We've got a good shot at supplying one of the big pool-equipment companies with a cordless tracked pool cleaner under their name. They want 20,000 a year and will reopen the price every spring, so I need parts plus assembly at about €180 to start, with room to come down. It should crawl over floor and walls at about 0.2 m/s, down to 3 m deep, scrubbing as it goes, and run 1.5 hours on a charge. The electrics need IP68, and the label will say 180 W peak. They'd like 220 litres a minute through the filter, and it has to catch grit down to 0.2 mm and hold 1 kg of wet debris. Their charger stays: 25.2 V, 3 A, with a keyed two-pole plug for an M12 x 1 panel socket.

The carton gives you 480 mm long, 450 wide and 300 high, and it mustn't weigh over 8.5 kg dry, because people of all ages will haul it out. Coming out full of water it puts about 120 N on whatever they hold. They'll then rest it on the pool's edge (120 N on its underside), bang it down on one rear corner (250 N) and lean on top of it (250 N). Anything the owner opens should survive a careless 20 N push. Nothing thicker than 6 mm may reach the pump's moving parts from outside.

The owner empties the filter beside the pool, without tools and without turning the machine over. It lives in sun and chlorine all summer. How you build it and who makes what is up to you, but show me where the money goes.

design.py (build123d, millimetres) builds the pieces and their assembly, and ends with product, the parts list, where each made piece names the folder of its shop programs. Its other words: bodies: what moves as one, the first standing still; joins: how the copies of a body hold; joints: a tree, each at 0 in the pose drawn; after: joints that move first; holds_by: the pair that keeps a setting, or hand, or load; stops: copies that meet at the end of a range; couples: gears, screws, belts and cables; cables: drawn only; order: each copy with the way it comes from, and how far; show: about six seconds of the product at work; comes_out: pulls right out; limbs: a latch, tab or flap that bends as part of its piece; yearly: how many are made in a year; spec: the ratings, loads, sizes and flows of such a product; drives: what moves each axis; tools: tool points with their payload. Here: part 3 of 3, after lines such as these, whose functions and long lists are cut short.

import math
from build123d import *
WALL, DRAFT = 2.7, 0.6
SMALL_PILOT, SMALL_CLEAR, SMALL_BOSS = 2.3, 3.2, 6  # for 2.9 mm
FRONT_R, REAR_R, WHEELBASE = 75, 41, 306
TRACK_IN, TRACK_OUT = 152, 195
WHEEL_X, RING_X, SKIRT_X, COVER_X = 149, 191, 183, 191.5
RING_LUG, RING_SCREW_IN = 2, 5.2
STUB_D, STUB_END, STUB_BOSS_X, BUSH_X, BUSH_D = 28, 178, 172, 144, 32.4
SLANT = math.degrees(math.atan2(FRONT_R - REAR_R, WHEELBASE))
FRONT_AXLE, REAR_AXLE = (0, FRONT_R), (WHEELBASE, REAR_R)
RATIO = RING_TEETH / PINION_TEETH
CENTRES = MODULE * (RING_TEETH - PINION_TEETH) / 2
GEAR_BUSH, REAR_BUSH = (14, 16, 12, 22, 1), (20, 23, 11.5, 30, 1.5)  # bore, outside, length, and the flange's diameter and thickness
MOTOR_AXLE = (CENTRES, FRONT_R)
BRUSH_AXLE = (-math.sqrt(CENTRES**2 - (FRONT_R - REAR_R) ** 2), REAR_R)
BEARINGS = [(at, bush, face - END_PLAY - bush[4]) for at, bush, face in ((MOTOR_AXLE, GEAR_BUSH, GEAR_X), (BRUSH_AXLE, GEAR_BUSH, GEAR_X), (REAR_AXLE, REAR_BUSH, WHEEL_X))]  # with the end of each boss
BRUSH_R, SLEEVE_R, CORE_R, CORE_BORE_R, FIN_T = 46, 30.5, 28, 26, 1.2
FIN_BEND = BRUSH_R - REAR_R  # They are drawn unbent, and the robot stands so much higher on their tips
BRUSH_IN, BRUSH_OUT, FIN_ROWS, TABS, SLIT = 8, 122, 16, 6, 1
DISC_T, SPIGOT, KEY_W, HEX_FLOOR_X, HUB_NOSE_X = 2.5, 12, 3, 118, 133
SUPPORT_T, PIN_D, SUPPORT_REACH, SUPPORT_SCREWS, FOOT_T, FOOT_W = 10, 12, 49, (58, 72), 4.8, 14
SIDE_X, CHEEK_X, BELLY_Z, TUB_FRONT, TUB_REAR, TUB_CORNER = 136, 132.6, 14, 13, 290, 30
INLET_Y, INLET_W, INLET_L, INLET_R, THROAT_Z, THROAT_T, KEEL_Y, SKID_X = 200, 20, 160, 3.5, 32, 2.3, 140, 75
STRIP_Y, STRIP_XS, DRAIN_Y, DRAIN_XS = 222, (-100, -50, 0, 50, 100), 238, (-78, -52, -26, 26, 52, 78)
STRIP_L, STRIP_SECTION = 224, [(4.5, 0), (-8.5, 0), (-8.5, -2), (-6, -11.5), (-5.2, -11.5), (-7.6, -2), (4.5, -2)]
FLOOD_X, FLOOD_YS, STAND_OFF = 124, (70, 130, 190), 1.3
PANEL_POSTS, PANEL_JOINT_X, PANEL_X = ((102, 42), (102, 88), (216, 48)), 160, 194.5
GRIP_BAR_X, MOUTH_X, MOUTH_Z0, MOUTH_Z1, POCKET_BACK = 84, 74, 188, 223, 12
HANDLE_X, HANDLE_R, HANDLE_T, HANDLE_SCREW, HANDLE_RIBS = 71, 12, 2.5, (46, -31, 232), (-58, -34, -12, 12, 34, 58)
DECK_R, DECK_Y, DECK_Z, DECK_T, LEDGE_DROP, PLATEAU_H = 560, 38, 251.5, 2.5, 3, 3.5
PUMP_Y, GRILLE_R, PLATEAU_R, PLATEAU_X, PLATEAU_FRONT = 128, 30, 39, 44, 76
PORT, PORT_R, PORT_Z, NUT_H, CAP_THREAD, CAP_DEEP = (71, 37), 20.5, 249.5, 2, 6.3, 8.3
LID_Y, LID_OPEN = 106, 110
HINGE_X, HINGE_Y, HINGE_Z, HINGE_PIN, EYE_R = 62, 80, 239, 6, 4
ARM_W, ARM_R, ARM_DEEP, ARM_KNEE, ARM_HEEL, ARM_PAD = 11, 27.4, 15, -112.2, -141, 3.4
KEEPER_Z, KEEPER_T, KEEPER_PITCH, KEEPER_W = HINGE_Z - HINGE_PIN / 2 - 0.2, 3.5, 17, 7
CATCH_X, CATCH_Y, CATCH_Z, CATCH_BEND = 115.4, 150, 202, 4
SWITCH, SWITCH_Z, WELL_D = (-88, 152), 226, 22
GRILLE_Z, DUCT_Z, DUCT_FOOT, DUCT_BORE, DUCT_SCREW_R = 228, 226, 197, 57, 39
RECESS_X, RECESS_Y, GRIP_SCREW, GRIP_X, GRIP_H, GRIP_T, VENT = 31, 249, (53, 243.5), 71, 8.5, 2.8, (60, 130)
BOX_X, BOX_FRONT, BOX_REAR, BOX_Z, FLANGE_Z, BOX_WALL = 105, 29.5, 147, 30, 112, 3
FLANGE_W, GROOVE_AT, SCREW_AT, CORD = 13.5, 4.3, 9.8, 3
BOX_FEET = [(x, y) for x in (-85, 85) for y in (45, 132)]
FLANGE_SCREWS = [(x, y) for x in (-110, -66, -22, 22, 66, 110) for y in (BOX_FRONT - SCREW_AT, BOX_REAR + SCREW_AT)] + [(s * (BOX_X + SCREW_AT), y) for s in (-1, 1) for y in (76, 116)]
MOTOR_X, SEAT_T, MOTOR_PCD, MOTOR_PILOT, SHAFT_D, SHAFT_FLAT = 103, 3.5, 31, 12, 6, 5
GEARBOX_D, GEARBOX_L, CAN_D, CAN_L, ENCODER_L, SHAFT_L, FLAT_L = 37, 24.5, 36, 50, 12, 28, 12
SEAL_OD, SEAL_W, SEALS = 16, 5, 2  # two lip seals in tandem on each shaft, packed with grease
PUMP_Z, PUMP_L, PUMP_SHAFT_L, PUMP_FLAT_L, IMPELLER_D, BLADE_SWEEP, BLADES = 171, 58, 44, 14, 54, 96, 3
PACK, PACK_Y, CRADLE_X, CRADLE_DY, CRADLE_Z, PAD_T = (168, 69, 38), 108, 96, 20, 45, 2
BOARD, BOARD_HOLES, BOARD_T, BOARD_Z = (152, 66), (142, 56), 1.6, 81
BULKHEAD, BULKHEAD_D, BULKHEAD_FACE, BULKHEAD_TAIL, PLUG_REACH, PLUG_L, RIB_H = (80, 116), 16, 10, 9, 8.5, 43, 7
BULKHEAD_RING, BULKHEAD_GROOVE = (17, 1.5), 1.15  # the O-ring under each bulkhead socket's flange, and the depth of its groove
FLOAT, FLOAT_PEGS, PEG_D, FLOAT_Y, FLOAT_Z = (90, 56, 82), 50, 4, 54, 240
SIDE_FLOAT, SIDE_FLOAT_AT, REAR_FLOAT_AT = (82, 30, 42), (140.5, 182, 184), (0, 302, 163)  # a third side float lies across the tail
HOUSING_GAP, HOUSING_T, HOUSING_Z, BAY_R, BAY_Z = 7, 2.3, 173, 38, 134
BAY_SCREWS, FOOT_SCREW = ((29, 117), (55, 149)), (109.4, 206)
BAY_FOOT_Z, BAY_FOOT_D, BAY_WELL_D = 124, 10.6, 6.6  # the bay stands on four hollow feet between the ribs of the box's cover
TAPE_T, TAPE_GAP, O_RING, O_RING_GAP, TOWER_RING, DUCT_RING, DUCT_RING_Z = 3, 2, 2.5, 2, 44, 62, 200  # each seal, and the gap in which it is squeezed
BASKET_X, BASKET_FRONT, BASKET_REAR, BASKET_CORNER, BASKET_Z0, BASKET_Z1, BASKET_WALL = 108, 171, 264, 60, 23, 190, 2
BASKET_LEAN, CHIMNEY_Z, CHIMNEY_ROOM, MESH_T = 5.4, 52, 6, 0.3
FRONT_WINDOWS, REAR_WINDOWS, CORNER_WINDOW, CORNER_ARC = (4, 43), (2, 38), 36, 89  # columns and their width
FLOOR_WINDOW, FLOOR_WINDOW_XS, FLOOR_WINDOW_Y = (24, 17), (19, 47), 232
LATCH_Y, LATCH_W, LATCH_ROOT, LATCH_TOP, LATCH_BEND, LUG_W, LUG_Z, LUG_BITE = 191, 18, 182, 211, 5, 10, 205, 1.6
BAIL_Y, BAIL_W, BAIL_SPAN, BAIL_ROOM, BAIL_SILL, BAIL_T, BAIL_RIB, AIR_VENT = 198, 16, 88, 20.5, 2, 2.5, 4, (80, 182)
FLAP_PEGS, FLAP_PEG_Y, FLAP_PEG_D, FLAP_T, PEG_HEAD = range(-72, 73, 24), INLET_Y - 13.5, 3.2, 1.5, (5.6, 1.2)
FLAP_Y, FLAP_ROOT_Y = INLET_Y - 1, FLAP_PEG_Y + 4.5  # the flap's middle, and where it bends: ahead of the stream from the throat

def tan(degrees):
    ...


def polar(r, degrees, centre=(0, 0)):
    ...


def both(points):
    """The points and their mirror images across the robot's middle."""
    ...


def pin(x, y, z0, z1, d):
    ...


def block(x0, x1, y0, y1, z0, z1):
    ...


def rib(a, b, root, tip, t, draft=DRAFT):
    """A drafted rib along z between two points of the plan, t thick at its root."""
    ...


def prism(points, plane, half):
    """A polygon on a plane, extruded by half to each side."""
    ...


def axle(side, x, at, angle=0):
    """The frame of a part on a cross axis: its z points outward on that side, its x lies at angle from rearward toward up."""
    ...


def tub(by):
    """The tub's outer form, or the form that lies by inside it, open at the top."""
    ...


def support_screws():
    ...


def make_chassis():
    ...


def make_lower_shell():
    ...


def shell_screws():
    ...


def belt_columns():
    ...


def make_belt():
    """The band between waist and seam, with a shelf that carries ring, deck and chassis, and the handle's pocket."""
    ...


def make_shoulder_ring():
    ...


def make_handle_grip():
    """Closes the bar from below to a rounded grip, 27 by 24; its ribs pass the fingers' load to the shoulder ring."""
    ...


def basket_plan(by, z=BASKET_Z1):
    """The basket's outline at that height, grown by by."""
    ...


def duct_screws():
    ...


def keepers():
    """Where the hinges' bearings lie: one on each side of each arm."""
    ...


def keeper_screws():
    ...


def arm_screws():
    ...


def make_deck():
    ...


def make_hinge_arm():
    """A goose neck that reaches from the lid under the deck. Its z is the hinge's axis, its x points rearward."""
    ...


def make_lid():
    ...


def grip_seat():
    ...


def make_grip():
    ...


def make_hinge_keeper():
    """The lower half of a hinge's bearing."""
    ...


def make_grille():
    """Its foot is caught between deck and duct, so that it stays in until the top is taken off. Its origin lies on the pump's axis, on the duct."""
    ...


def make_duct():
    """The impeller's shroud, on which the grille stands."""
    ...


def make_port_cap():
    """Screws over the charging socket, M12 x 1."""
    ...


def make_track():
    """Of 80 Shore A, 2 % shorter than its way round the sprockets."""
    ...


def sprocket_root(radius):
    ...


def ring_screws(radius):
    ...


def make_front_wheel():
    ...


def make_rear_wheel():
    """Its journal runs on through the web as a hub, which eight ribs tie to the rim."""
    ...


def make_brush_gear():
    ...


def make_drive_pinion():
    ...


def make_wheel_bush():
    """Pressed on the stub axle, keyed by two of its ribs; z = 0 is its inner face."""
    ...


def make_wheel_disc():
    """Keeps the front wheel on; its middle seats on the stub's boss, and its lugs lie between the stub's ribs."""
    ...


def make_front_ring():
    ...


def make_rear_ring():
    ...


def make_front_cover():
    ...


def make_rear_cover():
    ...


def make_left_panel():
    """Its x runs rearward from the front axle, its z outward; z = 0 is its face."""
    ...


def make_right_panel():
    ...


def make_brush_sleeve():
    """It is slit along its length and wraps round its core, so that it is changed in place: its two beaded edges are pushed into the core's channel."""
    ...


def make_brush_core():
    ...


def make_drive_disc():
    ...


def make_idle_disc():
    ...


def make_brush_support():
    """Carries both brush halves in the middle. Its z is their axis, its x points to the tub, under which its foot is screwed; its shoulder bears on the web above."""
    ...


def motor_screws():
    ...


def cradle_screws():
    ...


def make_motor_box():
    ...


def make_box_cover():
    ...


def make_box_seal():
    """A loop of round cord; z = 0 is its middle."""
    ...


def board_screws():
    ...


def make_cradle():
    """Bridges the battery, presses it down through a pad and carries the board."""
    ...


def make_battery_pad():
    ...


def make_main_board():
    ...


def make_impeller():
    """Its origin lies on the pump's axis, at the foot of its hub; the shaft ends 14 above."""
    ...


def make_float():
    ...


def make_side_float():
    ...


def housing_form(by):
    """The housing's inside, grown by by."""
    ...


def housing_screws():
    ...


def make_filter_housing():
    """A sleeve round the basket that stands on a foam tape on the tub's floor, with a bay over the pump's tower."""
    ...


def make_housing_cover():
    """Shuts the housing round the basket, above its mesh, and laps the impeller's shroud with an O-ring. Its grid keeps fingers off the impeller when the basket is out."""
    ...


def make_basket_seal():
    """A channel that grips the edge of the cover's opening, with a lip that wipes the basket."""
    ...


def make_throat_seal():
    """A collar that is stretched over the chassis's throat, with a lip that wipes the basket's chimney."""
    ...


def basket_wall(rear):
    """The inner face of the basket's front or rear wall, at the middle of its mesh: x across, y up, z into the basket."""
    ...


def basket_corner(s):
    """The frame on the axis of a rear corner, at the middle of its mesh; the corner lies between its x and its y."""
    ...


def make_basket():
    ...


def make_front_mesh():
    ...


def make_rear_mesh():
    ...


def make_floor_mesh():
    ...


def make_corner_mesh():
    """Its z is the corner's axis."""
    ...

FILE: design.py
def under_bail():
    """The fingers' room under the basket's handle: it widens to both sides."""
    with BuildPart() as room:
        with BuildSketch(Plane.XZ.offset(-BAIL_Y)):
            with Locations((0, BASKET_Z1 + BASKET_WALL + BAIL_SILL)):
                RectangleRounded(BAIL_SPAN, BAIL_ROOM - BAIL_SILL, 6, align=(Align.CENTER, Align.MIN))
        extrude(amount=BAIL_W / 2 + 1, both=True, taper=-5)
    return room.part


def make_basket_lid():
    """The basket is lifted by its handle, and hangs on its two lugs."""
    top, face, strap = BASKET_Z1 + BASKET_WALL, BASKET_X - BASKET_WALL - 0.5, BAIL_ROOM + BAIL_T + 0.6
    with BuildPart() as bail:
        add(rib((-BAIL_SPAN / 2 - BAIL_T - 1, BAIL_Y), (BAIL_SPAN / 2 + BAIL_T + 1, BAIL_Y), top, top + strap, BAIL_W, 2))
        fillet(bail.edges().filter_by(Axis.Y).group_by(Axis.Z)[-1], 10)
        crest = [(BAIL_SPAN / 2 + 16, top), (BAIL_SPAN / 2 + 5, top + strap - 3), (BAIL_SPAN / 2 - 4, top + BAIL_ROOM + BAIL_T + BAIL_RIB)]
        add(prism(crest + [(-x, z) for x, z in crest[::-1]], Plane.XZ.offset(-BAIL_Y), 3) & rib((-70, BAIL_Y), (70, BAIL_Y), top, top + 30, 2.6))
        add(under_bail(), mode=Mode.SUBTRACT)
    tip = BASKET_X - BASKET_WALL + (LUG_Z - BASKET_Z1) * tan(1) + LUG_BITE
    lug = [(face - 2.2, BASKET_Z1), (face, BASKET_Z1), (face + 0.2, LUG_Z - 4.6), (tip, LUG_Z - 0.8), (tip, LUG_Z), (face - 1.8, LUG_Z)]
    with BuildPart() as lid:
        extrude(Pos(0, 0, BASKET_Z1) * basket_plan(0), amount=BASKET_WALL)
        extrude(Pos(0, 0, BASKET_Z1) * (basket_plan(-BASKET_WALL - 0.55) - basket_plan(-BASKET_WALL - 2.1)), amount=-3)
        add(bail.part)
        add(rib((-BAIL_SPAN / 2, BAIL_Y), (BAIL_SPAN / 2, BAIL_Y), BASKET_Z1, BASKET_Z1 + BAIL_SILL - 0.3, BAIL_W - 4, 5), mode=Mode.SUBTRACT)
        for s in (1, -1):
            across = lambda section, half: prism([(s * x, z) for x, z in section], Plane.XZ.offset(-LATCH_Y), half)
            add(block(s * face, s * (BASKET_X + 1), LATCH_Y - LATCH_W / 2 - 0.4, LATCH_Y + LATCH_W / 2 + 0.4, BASKET_Z1, top), mode=Mode.SUBTRACT)
            add(across(lug, LUG_W) & rib((-BASKET_X - 2, LATCH_Y), (BASKET_X + 2, LATCH_Y), BASKET_Z1, LUG_Z + 1, LUG_W + 0.3))
            add(across([(face - 14, top - 1), (face - 1, top - 1), (face - 1, LUG_Z - 1)], 3) & rib((-BASKET_X, LATCH_Y), (BASKET_X, LATCH_Y), top - 1, LUG_Z, 1.8))
            add(rib((s * (face - 0.9), LATCH_Y - LATCH_W / 2 - 3), (s * (face - 0.9), LATCH_Y + LATCH_W / 2 + 3), BASKET_Z1, LATCH_ROOT - 1, 1.8))  # covers the latch's slots
        add([pin(x, y, BASKET_Z1, top, 3.5) for x, y in both([AIR_VENT])], mode=Mode.SUBTRACT)
    return lid.part


def make_inlet_flap():
    with BuildPart() as flap:
        with BuildSketch():
            RectangleRounded(INLET_L + 12, INLET_W + 16, 5)
            with Locations([(x, FLAP_PEG_Y - FLAP_Y) for x in FLAP_PEGS]):
                Circle(FLAP_PEG_D / 2, mode=Mode.SUBTRACT)
        extrude(amount=FLAP_T)
    return flap.part


def make_drain_flap():
    """y = 0 is the line of its screws."""
    with BuildPart() as flap:
        with BuildSketch():
            with Locations((0, 10)):
                RectangleRounded(216, 32, 4)
            with Locations((0, 18)):
                RectangleRounded(16, 24, 2, mode=Mode.SUBTRACT)
            with Locations([(x, 0) for x in STRIP_XS]):
                Circle(SMALL_BOSS / 2, mode=Mode.SUBTRACT)
        extrude(amount=-FLAP_T)
    return flap.part


def make_suction_strip():
    with BuildPart() as strip:
        add(prism(STRIP_SECTION, Plane.YZ, STRIP_L / 2))
        add([pin(x, 0, -3, 0, SMALL_CLEAR) for x in STRIP_XS], mode=Mode.SUBTRACT)
    return strip.part


# ---------------------------------------------------------------- bought parts

def make_screw(d, length, head, high, point):
    with BuildPart() as screw:
        with BuildSketch(Plane.XZ):
            tip = [(0.1 * d, -length), (d / 2, 0.8 * d - length)] if point else [(0.38 * d, -length), (d / 2, 0.12 * d - length)]
            Polygon((0, -length), *tip, (d / 2, 0), (head / 2, 0), (head / 2, 0.55 * high), (0.33 * head, high), (0, high), align=None)
        revolve(axis=Axis.Z)
        add([Rot(0, 0, a) * block(-0.27 * head, 0.27 * head, -0.07 * head, 0.07 * head, 0.4 * high, high) for a in (0, 90)], mode=Mode.SUBTRACT)
    return screw.part


def make_tapping_screw(d, length):
    return make_screw(d, length, round(1.9 * d, 1), 0.83 * d, True)


def make_machine_screw(length):
    return make_screw(3, length, 5.6, 2.4, False)


def motor_face(d, length):
    """A motor's front housing with its pilot and four M3 holes; z = 0 is its face."""
    with BuildPart() as housing:
        Cylinder(d / 2, length, align=(Align.CENTER, Align.CENTER, Align.MAX))
        chamfer(housing.edges().filter_by(GeomType.CIRCLE), 0.4)
        add(pin(0, 0, 0, 3, MOTOR_PILOT))
        add([pin(x, y, -7, 0, 3) for x, y in motor_screws()] + [pin(0, 0, -12, 3, SHAFT_D + 0.1)], mode=Mode.SUBTRACT)
    return housing.part


def make_gear_motor():
    end = -GEARBOX_L - CAN_L
    with BuildPart() as motor:
        add(motor_face(GEARBOX_D, GEARBOX_L))
        add([pin(0, 0, end, -GEARBOX_L, CAN_D - 0.4), pin(0, 0, end + 10, end + 40, CAN_D), pin(0, 0, end - ENCODER_L, end, CAN_D - 4)])
        add(block(12, 19, -7, 7, end - ENCODER_L + 2, end - 3))  # five-way socket
    return motor.part


def motor_shaft(length, flat):
    with BuildPart() as shaft:
        add(pin(0, 0, -12, length, SHAFT_D))
        chamfer(shaft.edges().group_by(Axis.Z)[-1], 0.4)
        add(block(SHAFT_FLAT - SHAFT_D / 2, 9, -9, 9, length - flat, length), mode=Mode.SUBTRACT)
    return shaft.part


def make_gear_motor_shaft():
    return motor_shaft(SHAFT_L, FLAT_L)


def make_pump_motor():
    with BuildPart() as motor:
        add(motor_face(CAN_D, 13))
        add([pin(0, 0, 6 - PUMP_L, -13, CAN_D - 0.4), pin(0, 0, -PUMP_L, 6 - PUMP_L, CAN_D)])
    return motor.part


def make_pump_shaft():
    with BuildPart() as shaft:
        add(motor_shaft(PUMP_SHAFT_L, PUMP_FLAT_L))
        add(pin(0, 0, PUMP_SHAFT_L - 8, PUMP_SHAFT_L, 3), mode=Mode.SUBTRACT)
    return shaft.part


def make_shaft_seal():
    r, h, w = SHAFT_D / 2, (SEAL_OD - SHAFT_D) / 2, SEAL_W
    case = [(0.93, 0), (1, 0.1), (1, 0.9), (0.93, 1), (0.76, 1), (0.72, 0.95), (0.72, 0.28)]
    lip = [(0.3, 0.28), (0.25, 0.42), (0.3, 0.56), (0.3, 0.76), (0.36, 0.8), (0.36, 0.88), (0.3, 0.95), (0.23, 0.95), (0, 0.72), (0.205, 0.28), (0.21, 0.19), (0, 0.1), (0, 0.04), (0.22, 0)]
    with BuildPart() as seal:
        with BuildSketch(Plane.XZ):
            Polygon(*[(r + a * h, b * w) for a, b in case], *[(r + a * w, b * w) for a, b in lip], align=None)
        revolve(axis=Axis.Z)
    return seal.part


def make_flanged_bush(bore, outside, long, flange, t):
    """z = 0 is the seat of its flange."""
    with BuildPart() as bush:
        with BuildSketch(Plane.XZ):
            Polygon((bore / 2, t - long), (outside / 2 - 0.45, t - long), (outside / 2, t - long + 0.8), (outside / 2, 0), (flange / 2, 0), (flange / 2, t), (bore / 2 + 0.3, t), (bore / 2, t - 0.3), align=None)
        revolve(axis=Axis.Z)
    return bush.part


def make_battery():
    """Two layers of nine 18650 cells and their protection board in a sleeve."""
    with BuildPart() as pack:
        with BuildSketch(Plane.XZ):
            with Locations((0, PACK[2] / 2)):
                with GridLocations(18.7, 19.4, 9, 2):
                    Circle(9.2)
                Rectangle(PACK[0] - 18.4, PACK[2])
                Rectangle(PACK[0] - 6, 19.4)
        extrude(amount=PACK[1] / 2, both=True)
    return pack.part


def hexagon(across, z0, z1):
    with BuildPart() as nut:
        with BuildSketch(Plane.XY.offset(z0)):
            RegularPolygon(across / 2, 6, major_radius=False)
        extrude(amount=z1 - z0)
    return nut.part


def make_nut(d, across, high):
    with BuildPart() as nut:
        add(hexagon(across, 0, high))
        Hole(d / 2, high)
    return nut.part


def make_bulkhead_socket(key):
    """Sealed M12 panel socket, with its coding at that angle; z = 0 is the seat of its flange under the panel."""
    with BuildPart() as socket:
        add([pin(0, 0, -BULKHEAD_TAIL, BULKHEAD_FACE, BULKHEAD_D), pin(0, 0, -3, 0, 24)])
        add(pin(0, 0, -BULKHEAD_GROOVE, 0, BULKHEAD_RING[0] + 2.6 * BULKHEAD_RING[1]) - pin(0, 0, -BULKHEAD_GROOVE, 0, BULKHEAD_RING[0]), mode=Mode.SUBTRACT)
        add(pin(0, 0, BULKHEAD_FACE - 9, BULKHEAD_FACE, 12) - pin(0, 0, 0, BULKHEAD_FACE - 0.5, 8.4), mode=Mode.SUBTRACT)
        add([pin(*polar(2.75, a), 1, BULKHEAD_FACE, 1.1) for a in range(45, 360, 90)] + [Rot(0, 0, key) * block(3.8, 4.6, -0.45, 0.45, 1, BULKHEAD_FACE)], mode=Mode.SUBTRACT)
    return socket.part


def make_lead_plug():
    """Moulded M12 plug, slim enough for the button's hole and nut; z = 0 is its front end."""
    with BuildPart() as plug_:
        with BuildSketch(Plane.XZ):
            Polygon((4.35, 0), (5.6, 0), (6, 0.4), (6, PLUG_REACH), (7.25, PLUG_REACH), (7.25, 17), (6.2, 17.5), (6.2, 31), (3.6, PLUG_L), (0, PLUG_L), (0, PLUG_REACH), (4.35, PLUG_REACH), align=None)
        revolve(axis=Axis.Z)
        add([pin(*polar(2.75, a), 1.5, PLUG_REACH, 1) for a in range(45, 360, 90)])
    return plug_.part


def make_foot_tape():
    """Stuck round the filter housing's foot."""
    with BuildPart() as tape:
        add(housing_form(HOUSING_T + 2.7) - housing_form(0))
        add(tub(WALL + TAPE_GAP - TAPE_T) - tub(WALL + TAPE_GAP), mode=Mode.INTERSECT)
    return tape.part

def make_socket():
    """Sealed two-pole charging socket, M12 x 1; z = 0 is the seat of its flange under the panel."""
    with BuildPart() as socket:
        add([pin(0, 0, 0, 8.3, 12), pin(0, 0, 8.3, 9.6, 10.8), pin(0, 0, -2.5, 0, 17), pin(0, 0, -16, -2.5, 11)])
        add(pin(0, 0, 1.5, 9.6, 7.6) - block(3, 4, -0.6, 0.6, 1.5, 9.6), mode=Mode.SUBTRACT)  # keyed mouth
        add([pin(0, y, 1.5, 7.5, 1.2) for y in (-1.7, 1.7)])
    return socket.part


def make_o_ring(bore, cord):
    with BuildPart() as o_ring:
        Torus((bore + cord) / 2, cord / 2)
    return o_ring.part


def make_button():
    with BuildPart() as button:
        add([pin(0, 0, 0, 1.8, 18), pin(0, 0, 1.8, 2.4, 12), pin(0, 0, -16, 0, 16), pin(0, 0, -28, -16, 13)])
    return button.part


# ---------------------------------------------------------------- assembly

SIDES = (1, -1)  # left, right
BRUSHES = [(s, at) for at in (BRUSH_AXLE, REAR_AXLE) for s in SIDES]
PLUGS = {"battery": (0, -25), "left motor": (32, -27), "right motor": (-32, -27), "pump": (0, 22), "charger": (62, 16), "button": (-62, 16)}  # on the board


def mesh_angle(at):
    """How a 12-tooth gear on that axle stands in the front wheel's ring."""
    toward = math.degrees(math.atan2(at[1] - FRONT_R, at[0]))
    return toward - (SLANT + toward) * RATIO


def brush_angle(at):
    return -SLANT - 60 if at == REAR_AXLE else mesh_angle(at)


def upward(x, y, z):
    """A screw that goes in from below."""
    return Location((x, y, z), (180, 0, 0))


def panel_seat(z):
    return SIDE_X - 1.3 * WALL + (z - 4) * tan(DRAFT) * (175 - BELLY_Z) / 175


if __name__ == "__main__":
    robot = Pos(0, 0, FIN_BEND)
    track, front_wheel, rear_wheel, front_ring, rear_ring = make_track(), make_front_wheel(), make_rear_wheel(), make_front_ring(), make_rear_ring()
    front_cover, rear_cover, wheel_bush, wheel_disc = make_front_cover(), make_rear_cover(), make_wheel_bush(), make_wheel_disc()
    pinion, brush_gear, support = make_drive_pinion(), make_brush_gear(), make_brush_support()
    gear_bush, rear_bush = make_flanged_bush(*GEAR_BUSH), make_flanged_bush(*REAR_BUSH)
    sleeve, core, drive_disc, idle_disc = make_brush_sleeve(), make_brush_core(), make_drive_disc(), make_idle_disc()
    motor, shaft, seal, arm, keeper = make_gear_motor(), make_gear_motor_shaft(), make_shaft_seal(), make_hinge_arm(), make_hinge_keeper()
    bulkhead_seal, bulkhead_nut, lead_plug, m3 = make_o_ring(*BULKHEAD_RING), make_nut(BULKHEAD_D, 19, 3), make_lead_plug(), make_machine_screw(8)
    side_float, corner_mesh = make_side_float(), make_corner_mesh()
    small, foot_screw, usual, long, axle_screw, panel_screw = (make_tapping_screw(*size) for size in ((2.9, 9.5), (2.9, 13), (3.5, 13), (3.5, 16), (4.2, 25), (4.2, 45)))
    pump, pack_top = Pos(0, PUMP_Y, PUMP_Z), BOX_Z + BOX_WALL + PACK[2]
    seats = [axle(s, MOTOR_X, MOTOR_AXLE, 90) for s in SIDES] + [pump]
    wheels = [(axle(s, 0, at, -SLANT), r) for at, r in ((FRONT_AXLE, FRONT_R), (REAR_AXLE, REAR_R)) for s in SIDES]
    bulkheads = [Pos(x, y, FLANGE_Z) for x, y in both([BULKHEAD])]
    assembly = Compound(children=[
        robot * make_chassis(),  # Chassis-1
        robot * make_lower_shell(),  # Lower shell-1
        robot * make_belt(),  # Waist band-1
        robot * make_shoulder_ring(),  # Shoulder ring-1
        robot * make_handle_grip(),  # Handle grip-1
        robot * make_deck(),  # Deck-1
        robot * make_lid(),  # Lid-1
        robot * make_grip(),  # Lid grip-1
        *[robot * axle(1, s * HINGE_X, (HINGE_Y, HINGE_Z)) * arm for s in SIDES],  # Hinge arm
        *[robot * Pos(x, HINGE_Y, KEEPER_Z) * keeper for x in keepers()],  # Hinge keeper
        robot * Pos(0, PUMP_Y, DUCT_Z) * make_grille(),  # Grille-1
        robot * Pos(0, PUMP_Y, DUCT_Z) * make_duct(),  # Duct-1
        robot * Pos(*PORT, PORT_Z) * make_port_cap(),  # Port cap-1
        robot * Pos(*PORT, PORT_Z + CAP_DEEP - 0.6) * make_o_ring(8.5, 1.5),  # Cap seal-1
        robot * Pos(*PORT, PORT_Z - DECK_T) * make_socket(),  # Charging socket-1
        robot * Pos(*PORT, PORT_Z) * make_nut(12, 14, NUT_H),  # Socket nut-1
        robot * Pos(*SWITCH, SWITCH_Z) * make_button(),  # Power button-1
        robot * Pos(*SWITCH, SWITCH_Z - DECK_T - 3) * make_nut(16, 19, 3),  # Button nut-1
        robot * axle(1, PANEL_X, FRONT_AXLE) * make_left_panel(),  # Left panel-1
        robot * axle(-1, PANEL_X, FRONT_AXLE, 180) * make_right_panel(),  # Right panel-1
        *[robot * axle(s, TRACK_IN, FRONT_AXLE, -SLANT) * track for s in SIDES],  # Track
        *[robot * axle(s, WHEEL_X, FRONT_AXLE, -SLANT) * front_wheel for s in SIDES],  # Front wheel
        *[robot * axle(s, RING_X, FRONT_AXLE, -SLANT) * front_ring for s in SIDES],  # Front ring
        *[robot * axle(s, COVER_X, FRONT_AXLE, -SLANT) * front_cover for s in SIDES],  # Front cover
        *[robot * axle(s, BUSH_X, FRONT_AXLE) * wheel_bush for s in SIDES],  # Wheel bush
        *[robot * axle(s, STUB_END, FRONT_AXLE) * wheel_disc for s in SIDES],  # Wheel disc
        *[robot * axle(s, WHEEL_X, REAR_AXLE, -SLANT) * rear_wheel for s in SIDES],  # Rear wheel
        *[robot * axle(s, RING_X, REAR_AXLE, -SLANT) * rear_ring for s in SIDES],  # Rear ring
        *[robot * axle(s, COVER_X, REAR_AXLE, -SLANT) * rear_cover for s in SIDES],  # Rear cover
        *[robot * axle(s, end, at) * gear_bush for at, _, end in BEARINGS[:2] for s in SIDES],  # Flanged bush
        *[robot * axle(s, end, at) * rear_bush for at, _, end in BEARINGS[2:] for s in SIDES],  # Rear bush
        *[robot * axle(s, WHEEL_X, MOTOR_AXLE, mesh_angle(MOTOR_AXLE)) * pinion for s in SIDES],  # Drive pinion
        *[robot * axle(s, WHEEL_X, BRUSH_AXLE, mesh_angle(BRUSH_AXLE)) * brush_gear for s in SIDES],  # Brush gear
        *[robot * axle(s, BRUSH_IN, at, brush_angle(at)) * sleeve for s, at in BRUSHES],  # Brush sleeve
        *[robot * axle(s, BRUSH_IN, at, brush_angle(at)) * core for s, at in BRUSHES],  # Brush core
        *[robot * axle(s, BRUSH_OUT, at, brush_angle(at)) * drive_disc for s, at in BRUSHES],  # Drive disc
        *[robot * axle(-s, -BRUSH_IN, at, brush_angle(at)) * idle_disc for s, at in BRUSHES],  # Idle disc
        *[robot * place * support for place in (axle(1, 0, BRUSH_AXLE), axle(-1, 0, REAR_AXLE, 180))],  # Brush support
        robot * make_motor_box(),  # Motor box-1
        robot * make_box_cover(),  # Box cover-1
        robot * Pos(0, 0, FLANGE_Z - 0.4 * CORD) * make_box_seal(),  # Box seal-1
        *[robot * place * motor for place in seats[:2]],  # Gear motor
        *[robot * axle(s, MOTOR_X, MOTOR_AXLE, mesh_angle(MOTOR_AXLE)) * shaft for s in SIDES],  # Gear motor shaft
        robot * pump * make_pump_motor(),  # Pump motor-1
        robot * pump * make_pump_shaft(),  # Pump shaft-1
        *[robot * place * Pos(0, 0, SEAT_T + k * SEAL_W) * seal for k in range(SEALS) for place in seats],  # Shaft seal
        robot * pump * Pos(0, 0, PUMP_SHAFT_L - PUMP_FLAT_L) * make_impeller(),  # Impeller-1
        robot * Pos(0, PACK_Y, BOX_Z + BOX_WALL) * make_battery(),  # Battery pack-1
        robot * Pos(0, PACK_Y, pack_top - 0.5) * make_battery_pad(),  # Battery pad-1
        robot * make_cradle(),  # Battery cradle-1
        robot * Pos(0, PACK_Y, BOARD_Z) * make_main_board(),  # Main board-1
        robot * bulkheads[0] * make_bulkhead_socket(90),  # Charger bulkhead-1
        robot * bulkheads[1] * make_bulkhead_socket(0),  # Button bulkhead-1
        *[robot * place * Pos(0, 0, -BULKHEAD_GROOVE / 2) * bulkhead_seal for place in bulkheads],  # Bulkhead seal
        *[robot * place * Pos(0, 0, BOX_WALL) * bulkhead_nut for place in bulkheads],  # Bulkhead nut
        robot * bulkheads[0] * Pos(0, 0, BULKHEAD_FACE - PLUG_REACH) * lead_plug,  # Charger plug-1
        robot * bulkheads[1] * Pos(0, 0, BULKHEAD_FACE - PLUG_REACH) * lead_plug,  # Button plug-1
        robot * upward(0, FLOAT_Y, FLOAT_Z) * make_float(),  # Float-1
        *[robot * place * side_float for place in [upward(*at) * Rot(0, 0, 90) for at in both([SIDE_FLOAT_AT])] + [upward(*REAR_FLOAT_AT)]],  # Side float
        robot * make_filter_housing(),  # Filter housing-1
        robot * make_housing_cover(),  # Housing cover-1
        robot * make_foot_tape(),  # Foot tape-1
        robot * make_throat_seal(),  # Throat seal-1
        robot * make_basket_seal(),  # Basket seal-1
        robot * Pos(0, PUMP_Y, BAY_Z + HOUSING_T + O_RING / 2) * make_o_ring(TOWER_RING, O_RING),  # Tower seal-1
        robot * Pos(0, PUMP_Y, DUCT_RING_Z + O_RING / 2) * make_o_ring(DUCT_RING, O_RING),  # Duct seal-1
        robot * make_basket(),  # Basket-1
        robot * make_basket_lid(),  # Basket lid-1
        robot * basket_wall(False).location * make_front_mesh(),  # Front filter mesh-1
        robot * basket_wall(True).location * make_rear_mesh(),  # Rear filter mesh-1
        *[robot * basket_corner(s).location * Rot(0, 0, 45 - CORNER_ARC / 2) * corner_mesh for s in SIDES],  # Corner filter mesh
        robot * Pos(0, FLOOR_WINDOW_Y, BASKET_Z0 + BASKET_WALL) * make_floor_mesh(),  # Floor filter mesh-1
        robot * Pos(0, FLAP_Y, CHIMNEY_Z) * make_inlet_flap(),  # Inlet flap-1
        robot * Pos(0, STRIP_Y, BELLY_Z) * make_drain_flap(),  # Drain flap-1
        robot * Pos(0, STRIP_Y, BELLY_Z - STAND_OFF) * make_suction_strip(),  # Suction strip-1
        *[robot * place * Pos(x, y, SEAT_T) * m3 for place in seats for x, y in motor_screws()],  # Motor screw
        robot * pump * Pos(0, 0, PUMP_SHAFT_L + 2.5) * m3,  # Impeller screw-1
        *[robot * Pos(x, y, FLANGE_Z + BOX_WALL) * usual for x, y in FLANGE_SCREWS],  # Flange screw
        *[robot * Pos(x, y, CRADLE_Z + 2.2) * usual for x, y in cradle_screws()],  # Cradle screw
        *[robot * Pos(x, y, BOARD_Z + BOARD_T) * small for x, y in board_screws()],  # Board screw
        *[robot * upward(x, y, BELLY_Z) * usual for x, y in BOX_FEET],  # Box screw
        *[robot * upward(x, y, z - 2.5) * usual for x, y, z in shell_screws()],  # Shell screw
        *[robot * upward(x, y, z - HANDLE_T) * usual for x, y, z in both([HANDLE_SCREW])],  # Handle screw
        *[robot * upward(x, y, z - (6 if y > 0 else 2.6)) * long for x, y, z in belt_columns()],  # Body screw
        *[robot * upward(x, y, DUCT_Z - 2.5) * small for x, y in duct_screws()],  # Duct screw
        *[robot * upward(x, y, KEEPER_Z - KEEPER_T) * small for x, y in keeper_screws()],  # Keeper screw
        *[robot * upward(x, y, z - ARM_PAD) * small for x, y, z in arm_screws()],  # Arm screw
        *[robot * Pos(x, y, BAY_FOOT_Z + HOUSING_T) * small for x, y in both(BAY_SCREWS)],  # Bay screw
        *[robot * Pos(x, y, HOUSING_Z + HOUSING_T) * small for x, y in housing_screws()],  # Housing screw
        *[robot * upward(x, y, BELLY_Z) * foot_screw for x, y in both([FOOT_SCREW])],  # Foot screw
        *[robot * upward(x, y, grip_seat() - 2) * small for x, y in both([GRIP_SCREW])],  # Grip screw
        *[robot * upward(x, STRIP_Y, BELLY_Z - STAND_OFF - 2) * small for x in STRIP_XS],  # Strip screw
        *[robot * upward(x, y, BELLY_Z - FOOT_T) * foot_screw for x, y in support_screws()],  # Support screw
        *[robot * axle(-s, -panel_seat(z), (y, z)) * panel_screw for s in SIDES for y, z in PANEL_POSTS],  # Panel screw
        *[robot * axle(s, STUB_END + 3, FRONT_AXLE) * axle_screw for s in SIDES],  # Axle screw
        *[robot * axle(s, HEX_FLOOR_X + 3, at) * long for s, at in BRUSHES],  # Brush screw
        *[robot * place * Pos(x, y, SKIRT_X + RING_LUG) * usual for place, r in wheels for x, y in ring_screws(r)],  # Ring screw
    ])


def copies(name, *numbers):
    return [f"{name}-{n}" for n in numbers]


def made(name, material, finish, **more):
    return {name: {"folder": name.lower().replace(" ", "_"), "material": material, "finish": finish, **more}}


def put(names, way=None, travel=30, **more):
    return {"put": names, **({"from": way, "travel": travel} if way else {}), **more}


def thread(male, d, pitch, z0, z1, at=(0, 0)):
    return {"male": male, "d": d, "pitch": pitch, "from": [*at, z0], "to": [*at, z1]}


def over_floor(x, y, z):
    return [x, y, z + FIN_BEND]


def hinge(name, at, axis=(1, 0, 0), **more):
    return {"name": name, "type": "hinge", "on": "frame", "moves": name, "at": over_floor(*at), "axis": list(axis), **more}


def lead(d, *points):
    """A cable through places of the frame, each with its direction."""
    return {"d": d, "finish": "black rubber", "through": [["frame", over_floor(*at), list(way)] for at, way in points]}


def plug(name):
    return (PLUGS[name][0], PACK_Y + PLUGS[name][1], BOARD_Z + BOARD_T + 7), DOWN


def slack(s):
    """The end of a lead's loop over the sealed box, and its way down into its plug on that side."""
    x, y, top = s * BULKHEAD[0], BULKHEAD[1], FLANGE_Z + BULKHEAD_FACE - PLUG_REACH + PLUG_L
    return ((s * 28, 54, 136), REAR), ((s * 62, 74, 150), (s, 0.5, 1)), ((x, y - 17, top + 19), REAR), ((x, y, top), DOWN)


def brush(n):
    return copies("Brush sleeve", n) + copies("Brush core", n) + copies("Drive disc", n) + copies("Idle disc", n) + copies("Brush screw", n)


def brush_steps(n, s):
    half = [put([f"Brush core-{n}"]), put([f"Brush sleeve-{n}"], [s, 0, 0], 120), put([f"Drive disc-{n}"], [s, 0, 0]), put([f"Idle disc-{n}"], [-s, 0, 0])]
    return {"group": f"brush half {n}", "steps": half}


def side_steps(n, s):
    """Gears, wheels and track of one side."""
    out = [s, 0, 0]
    return [
        put([f"Drive pinion-{n}", f"Brush gear-{n}", f"Rear wheel-{n}", f"Wheel bush-{n}"], out, 60), put(copies("Brush screw", n, n + 2), out, 90),
        put([f"Front wheel-{n}"], out, 50), put([f"Wheel disc-{n}"], out), put([f"Axle screw-{n}"], out, 40), put([f"Track-{n}"], out, 60),
        put([f"Front ring-{n}", f"Rear ring-{n}"], out), put(copies("Ring screw", *range(4 * n - 3, 4 * n + 1), 2 * n + 7, 2 * n + 8), out), put([f"Front cover-{n}", f"Rear cover-{n}"], out),
    ]


UP, DOWN, LEFT, RIGHT, FRONT, REAR = (0, 0, 1), (0, 0, -1), (1, 0, 0), (-1, 0, 0), (0, -1, 0), (0, 1, 0)
BLACK, GREY, BLUE = "#1c1c1e plastic", "#2e2f31 plastic", "#3a6ea5 plastic"
STAINLESS = {"material": "stainless steel 316", "finish": "stainless steel"}
GEAR_MOTOR = "gear motor 37 mm, 24 V, 190 rpm, 0.5 N m, 1 A, Hall encoder, 6 mm stainless D shaft"
PUMP_MOTOR = "brushless motor 36 mm, 24 V, 3000 rpm, 0.12 N m, 2 A, two ball bearings, 6 mm stainless D shaft"
SOCKET, BUTTON = "sealed charging socket M12 x 1, 2 pins, 30 V, 5 A, IP68, potted lead", "panel push button 16 mm, latching, 3 A, 3 V ring light, IP68, potted lead"
CODINGS = {"Charger": "A, 3 pins", "Button": "B, 5 pins"}  # neither plug fits the other's socket
FACE_THREADS = [thread(False, 3, 0.5, 0, -7, at) for at in motor_screws()]
NAMED_SIDES = ((1, "left", 1), (2, "right", -1))
UNLATCHED, SPREAD = {"left catch": CATCH_BEND, "right catch": CATCH_BEND}, {"left latch": LATCH_BEND, "right latch": LATCH_BEND}
BASKET_OUT = {**UNLATCHED, "lid": LID_OPEN, "basket": 150}
MESHES = ["Front filter mesh-1", "Rear filter mesh-1", "Corner filter mesh-1", "Corner filter mesh-2", "Floor filter mesh-1"]

product = {
    "name": "Tracked robotic pool cleaner",
    "yearly": 20000,
    "pieces": {
        **made("Chassis", "ASA", BLACK), **made("Lower shell", "ASA", GREY), **made("Waist band", "ASA", BLACK), **made("Shoulder ring", "ASA", BLUE), **made("Handle grip", "ASA", BLACK),
        **made("Deck", "ASA", BLACK), **made("Lid", "ASA", GREY), **made("Lid grip", "ASA", BLUE), **made("Hinge arm", "acetal (POM)", BLACK), **made("Hinge keeper", "ASA", BLACK),
        **made("Grille", "ASA", BLUE), **made("Duct", "ASA", BLACK), **made("Port cap", "ASA", BLACK, threads=[thread(False, 12, 1, NUT_H + 0.2, CAP_THREAD)]),
        **made("Left panel", "ASA", GREY), **made("Right panel", "ASA", GREY), **made("Track", "rubber EPDM", "black rubber"),
        **made("Front wheel", "acetal (POM)", BLACK), **made("Rear wheel", "acetal (POM)", BLACK), **made("Front ring", "ASA", BLUE), **made("Rear ring", "ASA", BLUE),
        **made("Front cover", "ASA", GREY), **made("Rear cover", "ASA", GREY), **made("Wheel bush", "HDPE", BLACK), **made("Wheel disc", "HDPE", BLACK),
        **made("Drive pinion", "PBT-GF30", BLACK), **made("Brush gear", "PBT-GF30", BLACK), **made("Brush sleeve", "TPE", BLUE),
        **made("Brush core", "PP", GREY), **made("Drive disc", "acetal (POM)", BLUE), **made("Idle disc", "acetal (POM)", BLUE), **made("Brush support", "ASA", BLUE),
        **made("Motor box", "PC-ABS V0", BLACK), **made("Box cover", "PC-ABS V0", BLACK), **made("Box seal", "silicone", "white rubber"), **made("Impeller", "PP-GF30", "white plastic"),
        **made("Battery cradle", "PC-ABS V0", GREY), **made("Battery pad", "foam", "black foam"), **made("Main board", "FR4", "green"), **made("Float", "foam", "dark grey foam"), **made("Side float", "foam", "dark grey foam"),
        **made("Filter housing", "ABS", GREY), **made("Housing cover", "ABS", GREY), **made("Basket", "PP", "light grey plastic", set=True), **made("Basket lid", "PP", "light grey plastic"),
        # woven polypropylene of 180 microns, drawn as a film
        **made("Front filter mesh", "PP", "white plastic"), **made("Rear filter mesh", "PP", "white plastic"), **made("Corner filter mesh", "PP", "white plastic"), **made("Floor filter mesh", "PP", "white plastic"),
        **made("Basket seal", "silicone", "white rubber"), **made("Throat seal", "silicone", "white rubber"),
        **made("Inlet flap", "silicone", "white rubber"), **made("Drain flap", "rubber EPDM", "black rubber"), **made("Suction strip", "TPU", BLACK),
        "Gear motor": {"bought": GEAR_MOTOR, "material": "steel", "finish": "zinc steel", "grams": 320, "threads": FACE_THREADS},
        "Gear motor shaft": {"bought": GEAR_MOTOR, **STAINLESS, "grams": 8},
        "Pump motor": {"bought": PUMP_MOTOR, "material": "steel", "finish": "blackened steel", "grams": 290, "threads": FACE_THREADS},
        "Pump shaft": {"bought": PUMP_MOTOR, **STAINLESS, "grams": 12, "threads": [thread(False, 3, 0.5, PUMP_SHAFT_L, PUMP_SHAFT_L - 8)]},
        "Shaft seal": {"bought": "rotary shaft seal 6 x 16 x 5, type AS with dust lip, nbr, stainless spring", "material": "rubber NBR", "finish": "black rubber", "grams": 2},
        "Flanged bush": {"bought": "flanged plain bush 14 x 16 x 12, flange 22, plastic", "material": "filled plastic with solid lubricant", "finish": "dark grey plastic", "grams": 1.1},
        "Rear bush": {"bought": "flanged plain bush 20 x 23 x 11.5, flange 30, plastic", "material": "filled plastic with solid lubricant", "finish": "dark grey plastic", "grams": 2.3},
        "Battery pack": {"bought": "lithium-ion battery pack 6S3P 18650, 22.2 V, 8 Ah, with protection board, thermistor and keyed plug", "material": "lithium-ion cells in a PVC sleeve", "finish": "blue plastic", "grams": 900},
        **{f"{name} bulkhead": {"bought": f"circular connector M12 {coding}, panel, rear mount, 4 A, IP68, potted lead", **STAINLESS, "grams": 18,
                                "threads": [thread(True, BULKHEAD_D, 1.5, 0, BULKHEAD_FACE), thread(False, 12, 1, BULKHEAD_FACE, BULKHEAD_FACE - 9)]} for name, coding in CODINGS.items()},
        **{f"{name} plug": {"bought": f"moulded plug M12 {coding}, 4 A, IP68, on the lead from the deck", "material": "TPU", "finish": "black plastic", "grams": 11, "threads": [thread(True, 12, 1, PLUG_REACH, 0)]} for name, coding in CODINGS.items()},
        "Bulkhead nut": {"bought": "lock nut M16 x 1.5", **STAINLESS, "grams": 2.6, "threads": [thread(False, BULKHEAD_D, 1.5, 0, 3)]},
        "Foot tape": {"bought": "self-adhesive closed-cell EPDM foam tape 5 x 3", "material": "foam", "finish": "black foam", "grams": 2},
        "Charging socket": {"bought": SOCKET, **STAINLESS, "grams": 12, "threads": [thread(True, 12, 1, 0, 8.3)]},
        "Socket nut": {"bought": SOCKET, **STAINLESS, "grams": 1.2, "threads": [thread(False, 12, 1, 0, NUT_H)]},
        "Power button": {"bought": BUTTON, **STAINLESS, "grams": 16, "threads": [thread(True, 16, 1, 0, -16)]},
        "Button nut": {"bought": BUTTON, **STAINLESS, "grams": 2.6, "threads": [thread(False, 16, 1, 0, 3)]},
        "Cap seal": {"bought": "ORING 8.5x1.5", "material": "silicone"},
        "Bulkhead seal": {"bought": "ORING {}x{}".format(*BULKHEAD_RING), "material": "rubber EPDM"},
        "Tower seal": {"bought": f"ORING {TOWER_RING}x{O_RING}", "material": "rubber EPDM"},
        "Duct seal": {"bought": f"ORING {DUCT_RING}x{O_RING}", "material": "rubber EPDM"},
        "Motor screw": {"bought": "sealing pan head screw M3 x 8, A4, O-ring under the head", **STAINLESS, "grams": 0.8, "threads": [thread(True, 3, 0.5, 0, -8)]},
        "Impeller screw": {"bought": "pan head screw M3 x 8, A4, with a nylon locking patch", **STAINLESS, "grams": 0.8, "threads": [thread(True, 3, 0.5, 0, -8)]},
        **{f"{name} screw": {"bought": "TAPPING 2.9x9.5", **STAINLESS} for name in ("Board", "Duct", "Keeper", "Grip", "Strip", "Arm", "Bay", "Housing")},
        **{f"{name} screw": {"bought": "TAPPING 2.9x13", **STAINLESS} for name in ("Support", "Foot")},
        **{f"{name} screw": {"bought": "TAPPING 3.5x13", **STAINLESS} for name in ("Flange", "Cradle", "Box", "Shell", "Handle", "Ring")},
        **{f"{name} screw": {"bought": "TAPPING 3.5x16", **STAINLESS} for name in ("Body", "Brush")},
        "Axle screw": {"bought": "TAPPING 4.2x25", **STAINLESS},
        "Panel screw": {"bought": "TAPPING 4.2x45", **STAINLESS},
    },
    "bodies": {
        "frame": ["Chassis-1"],
        **{f"{side} wheel": [f"Front wheel-{n}", f"Front ring-{n}", f"Front cover-{n}", *copies("Ring screw", *range(4 * n - 3, 4 * n + 1))] for n, side, _ in NAMED_SIDES},
        **{f"{side} pinion": [f"Drive pinion-{n}", f"Gear motor shaft-{n}"] for n, side, _ in NAMED_SIDES},
        **{f"{side} brush": [f"Brush gear-{n}", *brush(n)] for n, side, _ in NAMED_SIDES},
        **{f"{side} rear wheel": [f"Rear wheel-{n}", f"Rear ring-{n}", f"Rear cover-{n}", *copies("Ring screw", 2 * n + 7, 2 * n + 8), *brush(n + 2)] for n, side, _ in NAMED_SIDES},
        "impeller": ["Impeller-1", "Pump shaft-1", "Impeller screw-1"],
        "lid": ["Lid-1", "Lid grip-1", *copies("Grip screw", 1, 2), *copies("Hinge arm", 1, 2), *copies("Arm screw", 1, 2, 3, 4)],
        "basket": ["Basket-1", *MESHES, "Inlet flap-1"],
        "basket lid": ["Basket lid-1"],
        "port cap": ["Port cap-1", "Cap seal-1"],
    },
    "joins": [
        # bushes and brush discs are light fits that a flange or key locates and their neighbours trap; the sleeves are stretched round their cores
        *[[bush, "Chassis-1", "press"] for bush in copies("Flanged bush", 1, 2, 3, 4) + copies("Rear bush", 1, 2)],
        *[[f"{piece}-{n}", f"Brush core-{n}", "press"] for piece in ("Brush sleeve", "Drive disc", "Idle disc") for n in range(1, 5)],
        *[[f"{end} cover-{n}", f"{end} ring-{n}", "snap"] for end in ("Front", "Rear") for n in (1, 2)],
        *[[f"Wheel bush-{n}", "Chassis-1", "press"] for n in (1, 2)],
        # a lip seal's rubber case is a quarter of a millimetre larger than its seat; it is drawn at the seat's size
        *[[seal, "Motor box-1", "press"] for seal in copies("Shaft seal", 1, 2, 4, 5)], *[[seal, "Box cover-1", "press"] for seal in copies("Shaft seal", 3, 6)],
        ["Throat seal-1", "Chassis-1", "press"], ["Basket seal-1", "Housing cover-1", "snap"], ["Tower seal-1", "Filter housing-1", "press"], ["Duct seal-1", "Housing cover-1", "press"], ["Foot tape-1", "Filter housing-1", "glue"],
        *[[block_, "Waist band-1", "press"] for block_ in copies("Side float", 1, 2, 3)],
        ["Float-1", "Deck-1", "press"], ["Cap seal-1", "Port cap-1", "press"], ["Battery pad-1", "Battery cradle-1", "glue"],
        # the meshes are heat-welded all round their windows
        *[[panel, "Basket-1", "weld"] for panel in MESHES], ["Basket-1", "Inlet flap-1", "stake"],
    ],
    "joints": [
        *[hinge(f"{side} {name}", (s * WHEEL_X, *at)) for _, side, s in NAMED_SIDES for name, at in (("wheel", FRONT_AXLE), ("pinion", MOTOR_AXLE), ("brush", BRUSH_AXLE), ("rear wheel", REAR_AXLE))],
        hinge("impeller", (0, PUMP_Y, PUMP_Z), UP),
        # shut, the catches hold the lid, and a pull of 7 N at the grip frees them; open, it lies past centre on its stops
        hinge("lid", (0, HINGE_Y, HINGE_Z), range=[0, LID_OPEN], after=UNLATCHED, holds_by="hand"),
        {"name": "basket", "type": "slide", "on": "frame", "moves": "basket", "at": over_floor(0, INLET_Y, BASKET_Z0), "axis": UP, "range": [0, 230], "after": {**UNLATCHED, "lid": LID_OPEN}, "comes_out": True, "holds_by": "hand"},
        {"name": "basket lid", "type": "slide", "on": "basket", "moves": "basket lid", "at": over_floor(0, BAIL_Y, BASKET_Z1), "axis": UP, "range": [0, 40], "after": {**BASKET_OUT, **SPREAD}, "comes_out": True, "holds_by": ["Basket-1", "Basket lid-1"]},
        {"name": "port cap", "type": "screw", "on": "frame", "moves": "port cap", "at": over_floor(*PORT, PORT_Z), "axis": UP, "pitch": 1, "range": [0, 1440], "comes_out": True},
    ],
    "stops": [{"joint": "lid", "at": LID_OPEN, "between": ["Hinge arm-1", "Deck-1"]}],
    "limbs": [
        *[{"name": f"{side} catch", "of": "Lid-1", "box": [[s * CATCH_X - 3.5, CATCH_Y - 6, CATCH_Z - 6], [s * CATCH_X + 3.5, CATCH_Y + 6, CATCH_Z + 20]], "at": over_floor(s * (CATCH_X - 1), CATCH_Y, CATCH_Z + 20), "axis": [0, s, 0], "range": [0, CATCH_BEND]} for _, side, s in NAMED_SIDES],
        # in the robot the deck's beams stand behind the basket's latches, and keep them shut
        *[{"name": f"{side} latch", "of": "Basket-1", "box": [[s * BASKET_X - 3, LATCH_Y - LATCH_W / 2 - 0.5, LATCH_ROOT], [s * BASKET_X + 3, LATCH_Y + LATCH_W / 2 + 0.5, LATCH_TOP + 1]], "at": over_floor(s * BASKET_X, LATCH_Y, LATCH_ROOT),
           "axis": [0, s, 0], "range": [0, LATCH_BEND], "after": BASKET_OUT} for _, side, s in NAMED_SIDES],
        {"name": "inlet flap", "of": "Inlet flap-1", "box": [[-90, FLAP_ROOT_Y - FLAP_Y, -1], [90, 20, 3]], "at": over_floor(0, FLAP_ROOT_Y, CHIMNEY_Z + FLAP_T / 2), "axis": [1, 0, 0], "range": [0, 60]},
        {"name": "drain flap", "of": "Drain flap-1", "box": [[-110, 6, -3], [110, 28, 1]], "at": over_floor(0, STRIP_Y + 6, BELLY_Z - FLAP_T / 2), "axis": [-1, 0, 0], "range": [0, 20]},
    ],
    "couples": [
        *[{"follows": f"{side} pinion", "drive": f"{side} wheel", "ratio": RATIO, "between": [f"Drive pinion-{n}", f"Front wheel-{n}"]} for n, side, _ in NAMED_SIDES],
        *[{"follows": f"{side} brush", "drive": f"{side} wheel", "ratio": RATIO, "between": [f"Brush gear-{n}", f"Front wheel-{n}"]} for n, side, _ in NAMED_SIDES],
        *[{"follows": f"{side} rear wheel", "drive": f"{side} wheel", "between": [f"Rear wheel-{n}", f"Front wheel-{n}"], "belt": f"Track-{n}"} for n, side, _ in NAMED_SIDES],
    ],
    # 0.5 N m x 6.5 x 0.9 at each wheel; 165 rpm on 22.2 V gives 25.4 rpm and 0.19 m/s on the 145 mm circle of the stretched track's band.
    # The impeller turns at 2775 rpm on 22.2 V and draws about 155 litres a minute through throat, inlet flap, basket, mesh, filter housing, grid and shroud.
    # Its jet of 5.3 N and 3.4 N of suction under the belly, less the fins' 1.2, press the tracks to floor and wall with 7.5 N.
    # A wall is climbed at 0.19 m/s against 1.8 N of weight and 1.6 of drag: that takes a friction of 0.45, of 0.37 on a full battery, where the pump meets its 2.4 A limit, and, at the 0.16 m/s that 19 V gives, of 0.57.
    # Walls come first, while the battery is full and the basket is empty; on the floor the pump's driver keeps to 2775 rpm.
    "drives": [
        *[{"joint": f"{side} wheel", "by": [f"Gear motor-{n}", f"Gear motor shaft-{n}"], "rated": 2.9, "peak": 6, "speed": 152} for n, side, _ in NAMED_SIDES],
        {"joint": "impeller", "by": ["Pump motor-1", "Pump shaft-1"], "rated": 0.12, "peak": 0.144, "speed": 16650},
    ],
    "tools": [{"on": "Basket-1", "at": over_floor(0, INLET_Y + 15, 100), "payload_kg": 1}],
    # Rails: battery 22.2 V (25.2 V full), 7.5 A fuse, through a P-channel switch that the power button closes; 3.3 V, 0.5 A from a step-down converter.
    # The switch closes softly: a capacitor from its gate to its drain sets how fast the motors' rail rises.
    # Left and right gear motor, 1 A (2.1 A limit): a DRV8871 each, five-core lead with the Hall encoder's 3.3 V and its pulses.
    # Pump motor, 2 A (2.4 A limit): a DRV10987 sensorless three-phase driver, three-core lead. Its current tells when the robot is out of the water, and stops it.
    # Charging socket, 25.2 V, 3 A: two-core lead to the left bulkhead, then fuse, charge switch and ideal diode; its voltage holds the drives off.
    # Two comparators on the pack's thermistor shut the charge switch under 0 and over 45 C; the charger feeds them, whether the button is on or off.
    # Power button with its ring light, which shows on, charging and faults: three-core lead to the right bulkhead. The inertial sensor and the radio are on the board.
    "cables": [
        lead(3.5, ((0, PACK_Y - PACK[1] / 2, 48), FRONT), ((0, 58, 63), UP), ((0, 58, 88), UP), ((0, 70.5, 100.5), REAR), plug("battery")),
        *[lead(3, ((s * 21, CENTRES, FRONT_R + 19), UP), ((s * 25, 62, 106), (0.3 * s, 1, 0)), plug(f"{side} motor")) for _, side, s in NAMED_SIDES],
        # the three leads from the box's cover have a loop inside, so that they can be unplugged with the cover lifted
        lead(3.5, ((0, PUMP_Y - 6, PUMP_Z - PUMP_L), DOWN), ((0, 106, 100), FRONT), ((-14, 92, 101), RIGHT), ((-30, 110, 103), REAR), ((-14, 129, 104), LEFT), plug("pump")),
        *[lead(3, ((s * BULKHEAD[0], BULKHEAD[1], FLANGE_Z - BULKHEAD_TAIL), DOWN), ((s * 79, 105, 92.5), FRONT), ((s * 62, 92, 99), (-s, 0, 0)), ((s * 46, 110, 104), REAR), ((s * 54, 122, 102), (s, 0.4, -0.5)), plug(name)) for s, name in ((1, "charger"), (-1, "button"))],
        # and outside, a loop that lets the top stand beside the chassis while its two plugs are screwed in or out
        lead(4.5, ((*PORT, PORT_Z - DECK_T - 16), DOWN), ((84, 40, 170), DOWN), ((60, 32, 138), RIGHT), *slack(1)),
        lead(4.5, ((*SWITCH, SWITCH_Z - 28), DOWN), ((-91, 128, 175), FRONT), ((-104, 64, 160), (0, -1, -0.4)), ((-64, 30, 138), LEFT), *slack(-1)),
    ],
    "order": [
        put(["Chassis-1"]),
        put(copies("Flanged bush", 1, 3) + ["Rear bush-1", "Left panel-1"], [1, 0, 0]), put(copies("Flanged bush", 2, 4) + ["Rear bush-2", "Right panel-1"], [-1, 0, 0]),
        put(copies("Panel screw", 1, 2, 3), [-1, 0, 0], 50), put(copies("Panel screw", 4, 5, 6), [1, 0, 0], 50),
        put(["Drain flap-1"], DOWN), put(["Suction strip-1"], DOWN), put(copies("Strip screw", *range(1, 6)), DOWN), put(["Throat seal-1"], UP),
        *[{"group": f"{name} bulkhead", "steps": [put([f"{name} bulkhead-1"]), put([f"Bulkhead seal-{n}"], UP)]} for n, name in enumerate(CODINGS, 1)],

        {"group": "box cover", "steps": [
            put(["Box cover-1"]), put(["Shaft seal-3"], UP), put(["Shaft seal-6"], UP), put(["Pump motor-1", "Pump shaft-1"], DOWN, 110), put(copies("Motor screw", 9, 10, 11, 12), UP),
            put(["@Charger bulkhead"], DOWN), put(["@Button bulkhead"], DOWN), put(copies("Bulkhead nut", 1, 2), UP)]},
        {"group": "cradle", "steps": [put(["Battery cradle-1"]), put(["Battery pad-1"], DOWN, 40)]},
        {"group": "motor unit", "steps": [
            put(["Motor box-1"]),
            *[step for n, _, s in NAMED_SIDES for step in (put([f"Shaft seal-{n}"], [s, 0, 0]), put([f"Shaft seal-{n + 3}"], [s, 0, 0]), put([f"Gear motor-{n}", f"Gear motor shaft-{n}"], path=[[-s * (SHAFT_L + 2), 0, 0], [0, 0, 70]]), put(copies("Motor screw", *range(4 * n - 3, 4 * n + 1)), [s, 0, 0]))],
            put(["Battery pack-1"], UP, 90), put(["@cradle"], UP, 80), put(copies("Cradle screw", 1, 2, 3, 4), UP, 90),
            put(["Main board-1"], UP, 40), put(copies("Board screw", 1, 2, 3, 4), UP, 50), put(["Box seal-1"], UP), put(["@box cover"], UP), put(copies("Flange screw", *range(1, 17)), UP)]},
        put(["@motor unit"], UP, 160), put(copies("Box screw", 1, 2, 3, 4), DOWN),
        {"group": "housing", "steps": [put(["Filter housing-1"]), put(["Foot tape-1"], DOWN, 80)]},
        put(["@housing"], UP, 190), put(copies("Bay screw", 1, 2, 3, 4), UP, 70), put(copies("Foot screw", 1, 2), DOWN), put(["Tower seal-1"], UP, 100),
        {"group": "housing cover", "steps": [put(["Housing cover-1"]), put(["Basket seal-1"], UP), put(["Duct seal-1"], UP)]},
        put(["@housing cover"], UP, 50), put(copies("Housing screw", *range(1, 7)), UP),
        put(["Impeller-1"], UP), put(["Impeller screw-1"], UP),
        {"group": "basket", "steps": [
            put(["Basket-1"]), put(["Floor filter mesh-1"], UP, 190), put(["Inlet flap-1"], UP, 160),
            *[put([panel], path=[inward, [0, 0, 190]]) for panel, inward in zip(MESHES, ([0, 3, 0], [0, -3, 0], [-3, -3, 0], [3, -3, 0]))], put(["Basket lid-1"], UP)]},
        put(["@basket"], UP, 190), put(["Lower shell-1"], UP, 130),
        {"group": "lid", "steps": [put(["Lid-1"]), put(["Lid grip-1"], UP), put(copies("Grip screw", 1, 2), DOWN)]},
        {"group": "deck", "steps": [
            put(["Deck-1"]), put(["Charging socket-1"], DOWN), put(["Socket nut-1"], UP), put(["Power button-1"], UP, 50), put(["Button nut-1"], DOWN, 40),
            put(["Grille-1"], DOWN, 40), put(["Duct-1"], DOWN), put(copies("Duct screw", 1, 2, 3), DOWN),
            put(["Float-1"], DOWN, 50), put(copies("Hinge arm", 1, 2), DOWN, 60), put(copies("Hinge keeper", 1, 2, 3, 4), DOWN, 50), put(copies("Keeper screw", *range(1, 9)), DOWN, 50),
            put(["@lid"], UP, 70), put(copies("Arm screw", 1, 2, 3, 4), DOWN)]},
        {"group": "ring", "steps": [put(["Shoulder ring-1"]), put(["Handle grip-1"], DOWN, 70), put(copies("Handle screw", 1, 2), DOWN)]},
        {"group": "top", "steps": [put(["Waist band-1"]), put(["@ring"], UP, 70), put(["@deck"], UP, 70), put(copies("Shell screw", *range(1, 15)), DOWN, 60), put(copies("Side float", 1, 2, 3), DOWN, 70)]},
        put(["Charger plug-1", "Button plug-1"], UP, 60), put(["@top"], UP, 130), put(copies("Body screw", *range(1, 7)), DOWN, 160),  # for service, a driver reaches the front two between the brush's soft tabs
        *[brush_steps(n, s) for n, (s, _) in enumerate(BRUSHES, 1)],
        *[{"group": f"brush {k}", "steps": [put([f"Brush support-{k}"]), put([f"@brush half {2 * k - 1}"], [1, 0, 0]), put([f"@brush half {2 * k}"], [-1, 0, 0])]} for k in (1, 2)],
        put(["@brush 1"], DOWN, 100), put(["@brush 2"], DOWN, 100), put(copies("Support screw", 1, 2, 3, 4), DOWN),
        *side_steps(1, 1), *side_steps(2, -1),
        {"group": "cap", "steps": [put(["Port cap-1"]), put(["Cap seal-1"], DOWN)]}, put(["@cap"], UP),
    ],
    "show": [
        {"move": {"left wheel": 240, "right wheel": 240, "impeller": 2160, "inlet flap": 50}, "seconds": 2.2, "steady": True},
        {"move": {"left wheel": 360, "right wheel": 120, "impeller": 3240}, "seconds": 1.1, "steady": True},
        {"move": {"inlet flap": 0, **UNLATCHED}, "seconds": 0.3},
        {"move": {"lid": LID_OPEN}, "seconds": 1},
        {"move": {"basket": BASKET_OUT["basket"]}, "seconds": 1},
        {"move": SPREAD, "seconds": 0.2},
        {"move": {"basket lid": 35}, "seconds": 0.5},
    ],
    # The hull floods; IP68 is the rating of the sealed box, its connectors, the socket and the button.
    "spec": {"size": [403, 434, 265], "grams": 7700, "volts": 22.2, "watts": 180, "ip": 68, "run_hours": 1.5,
             "loads": [{"on": "Handle grip-1", "newtons": 120, "way": UP, "at": over_floor(0, -38, MOUTH_Z1)},  # lifted out by its handle, full of water
                       {"on": "Brush support-1", "newtons": 120, "way": UP, "at": over_floor(0, BRUSH_AXLE[0], REAR_R - SLEEVE_R - 2.5)},  # and set on the pool's edge
                       {"on": "Rear wheel-1", "newtons": 250, "way": FRONT, "at": over_floor((TRACK_IN + TRACK_OUT) / 2, WHEELBASE + sprocket_root(REAR_R), REAR_R)},  # carried nose up, and set down hard on its tail
                       {"on": "Deck-1", "newtons": 250, "way": DOWN, "at": over_floor(0, PLATEAU_FRONT + 10, DECK_Z + 1)}]},  # leant on
}
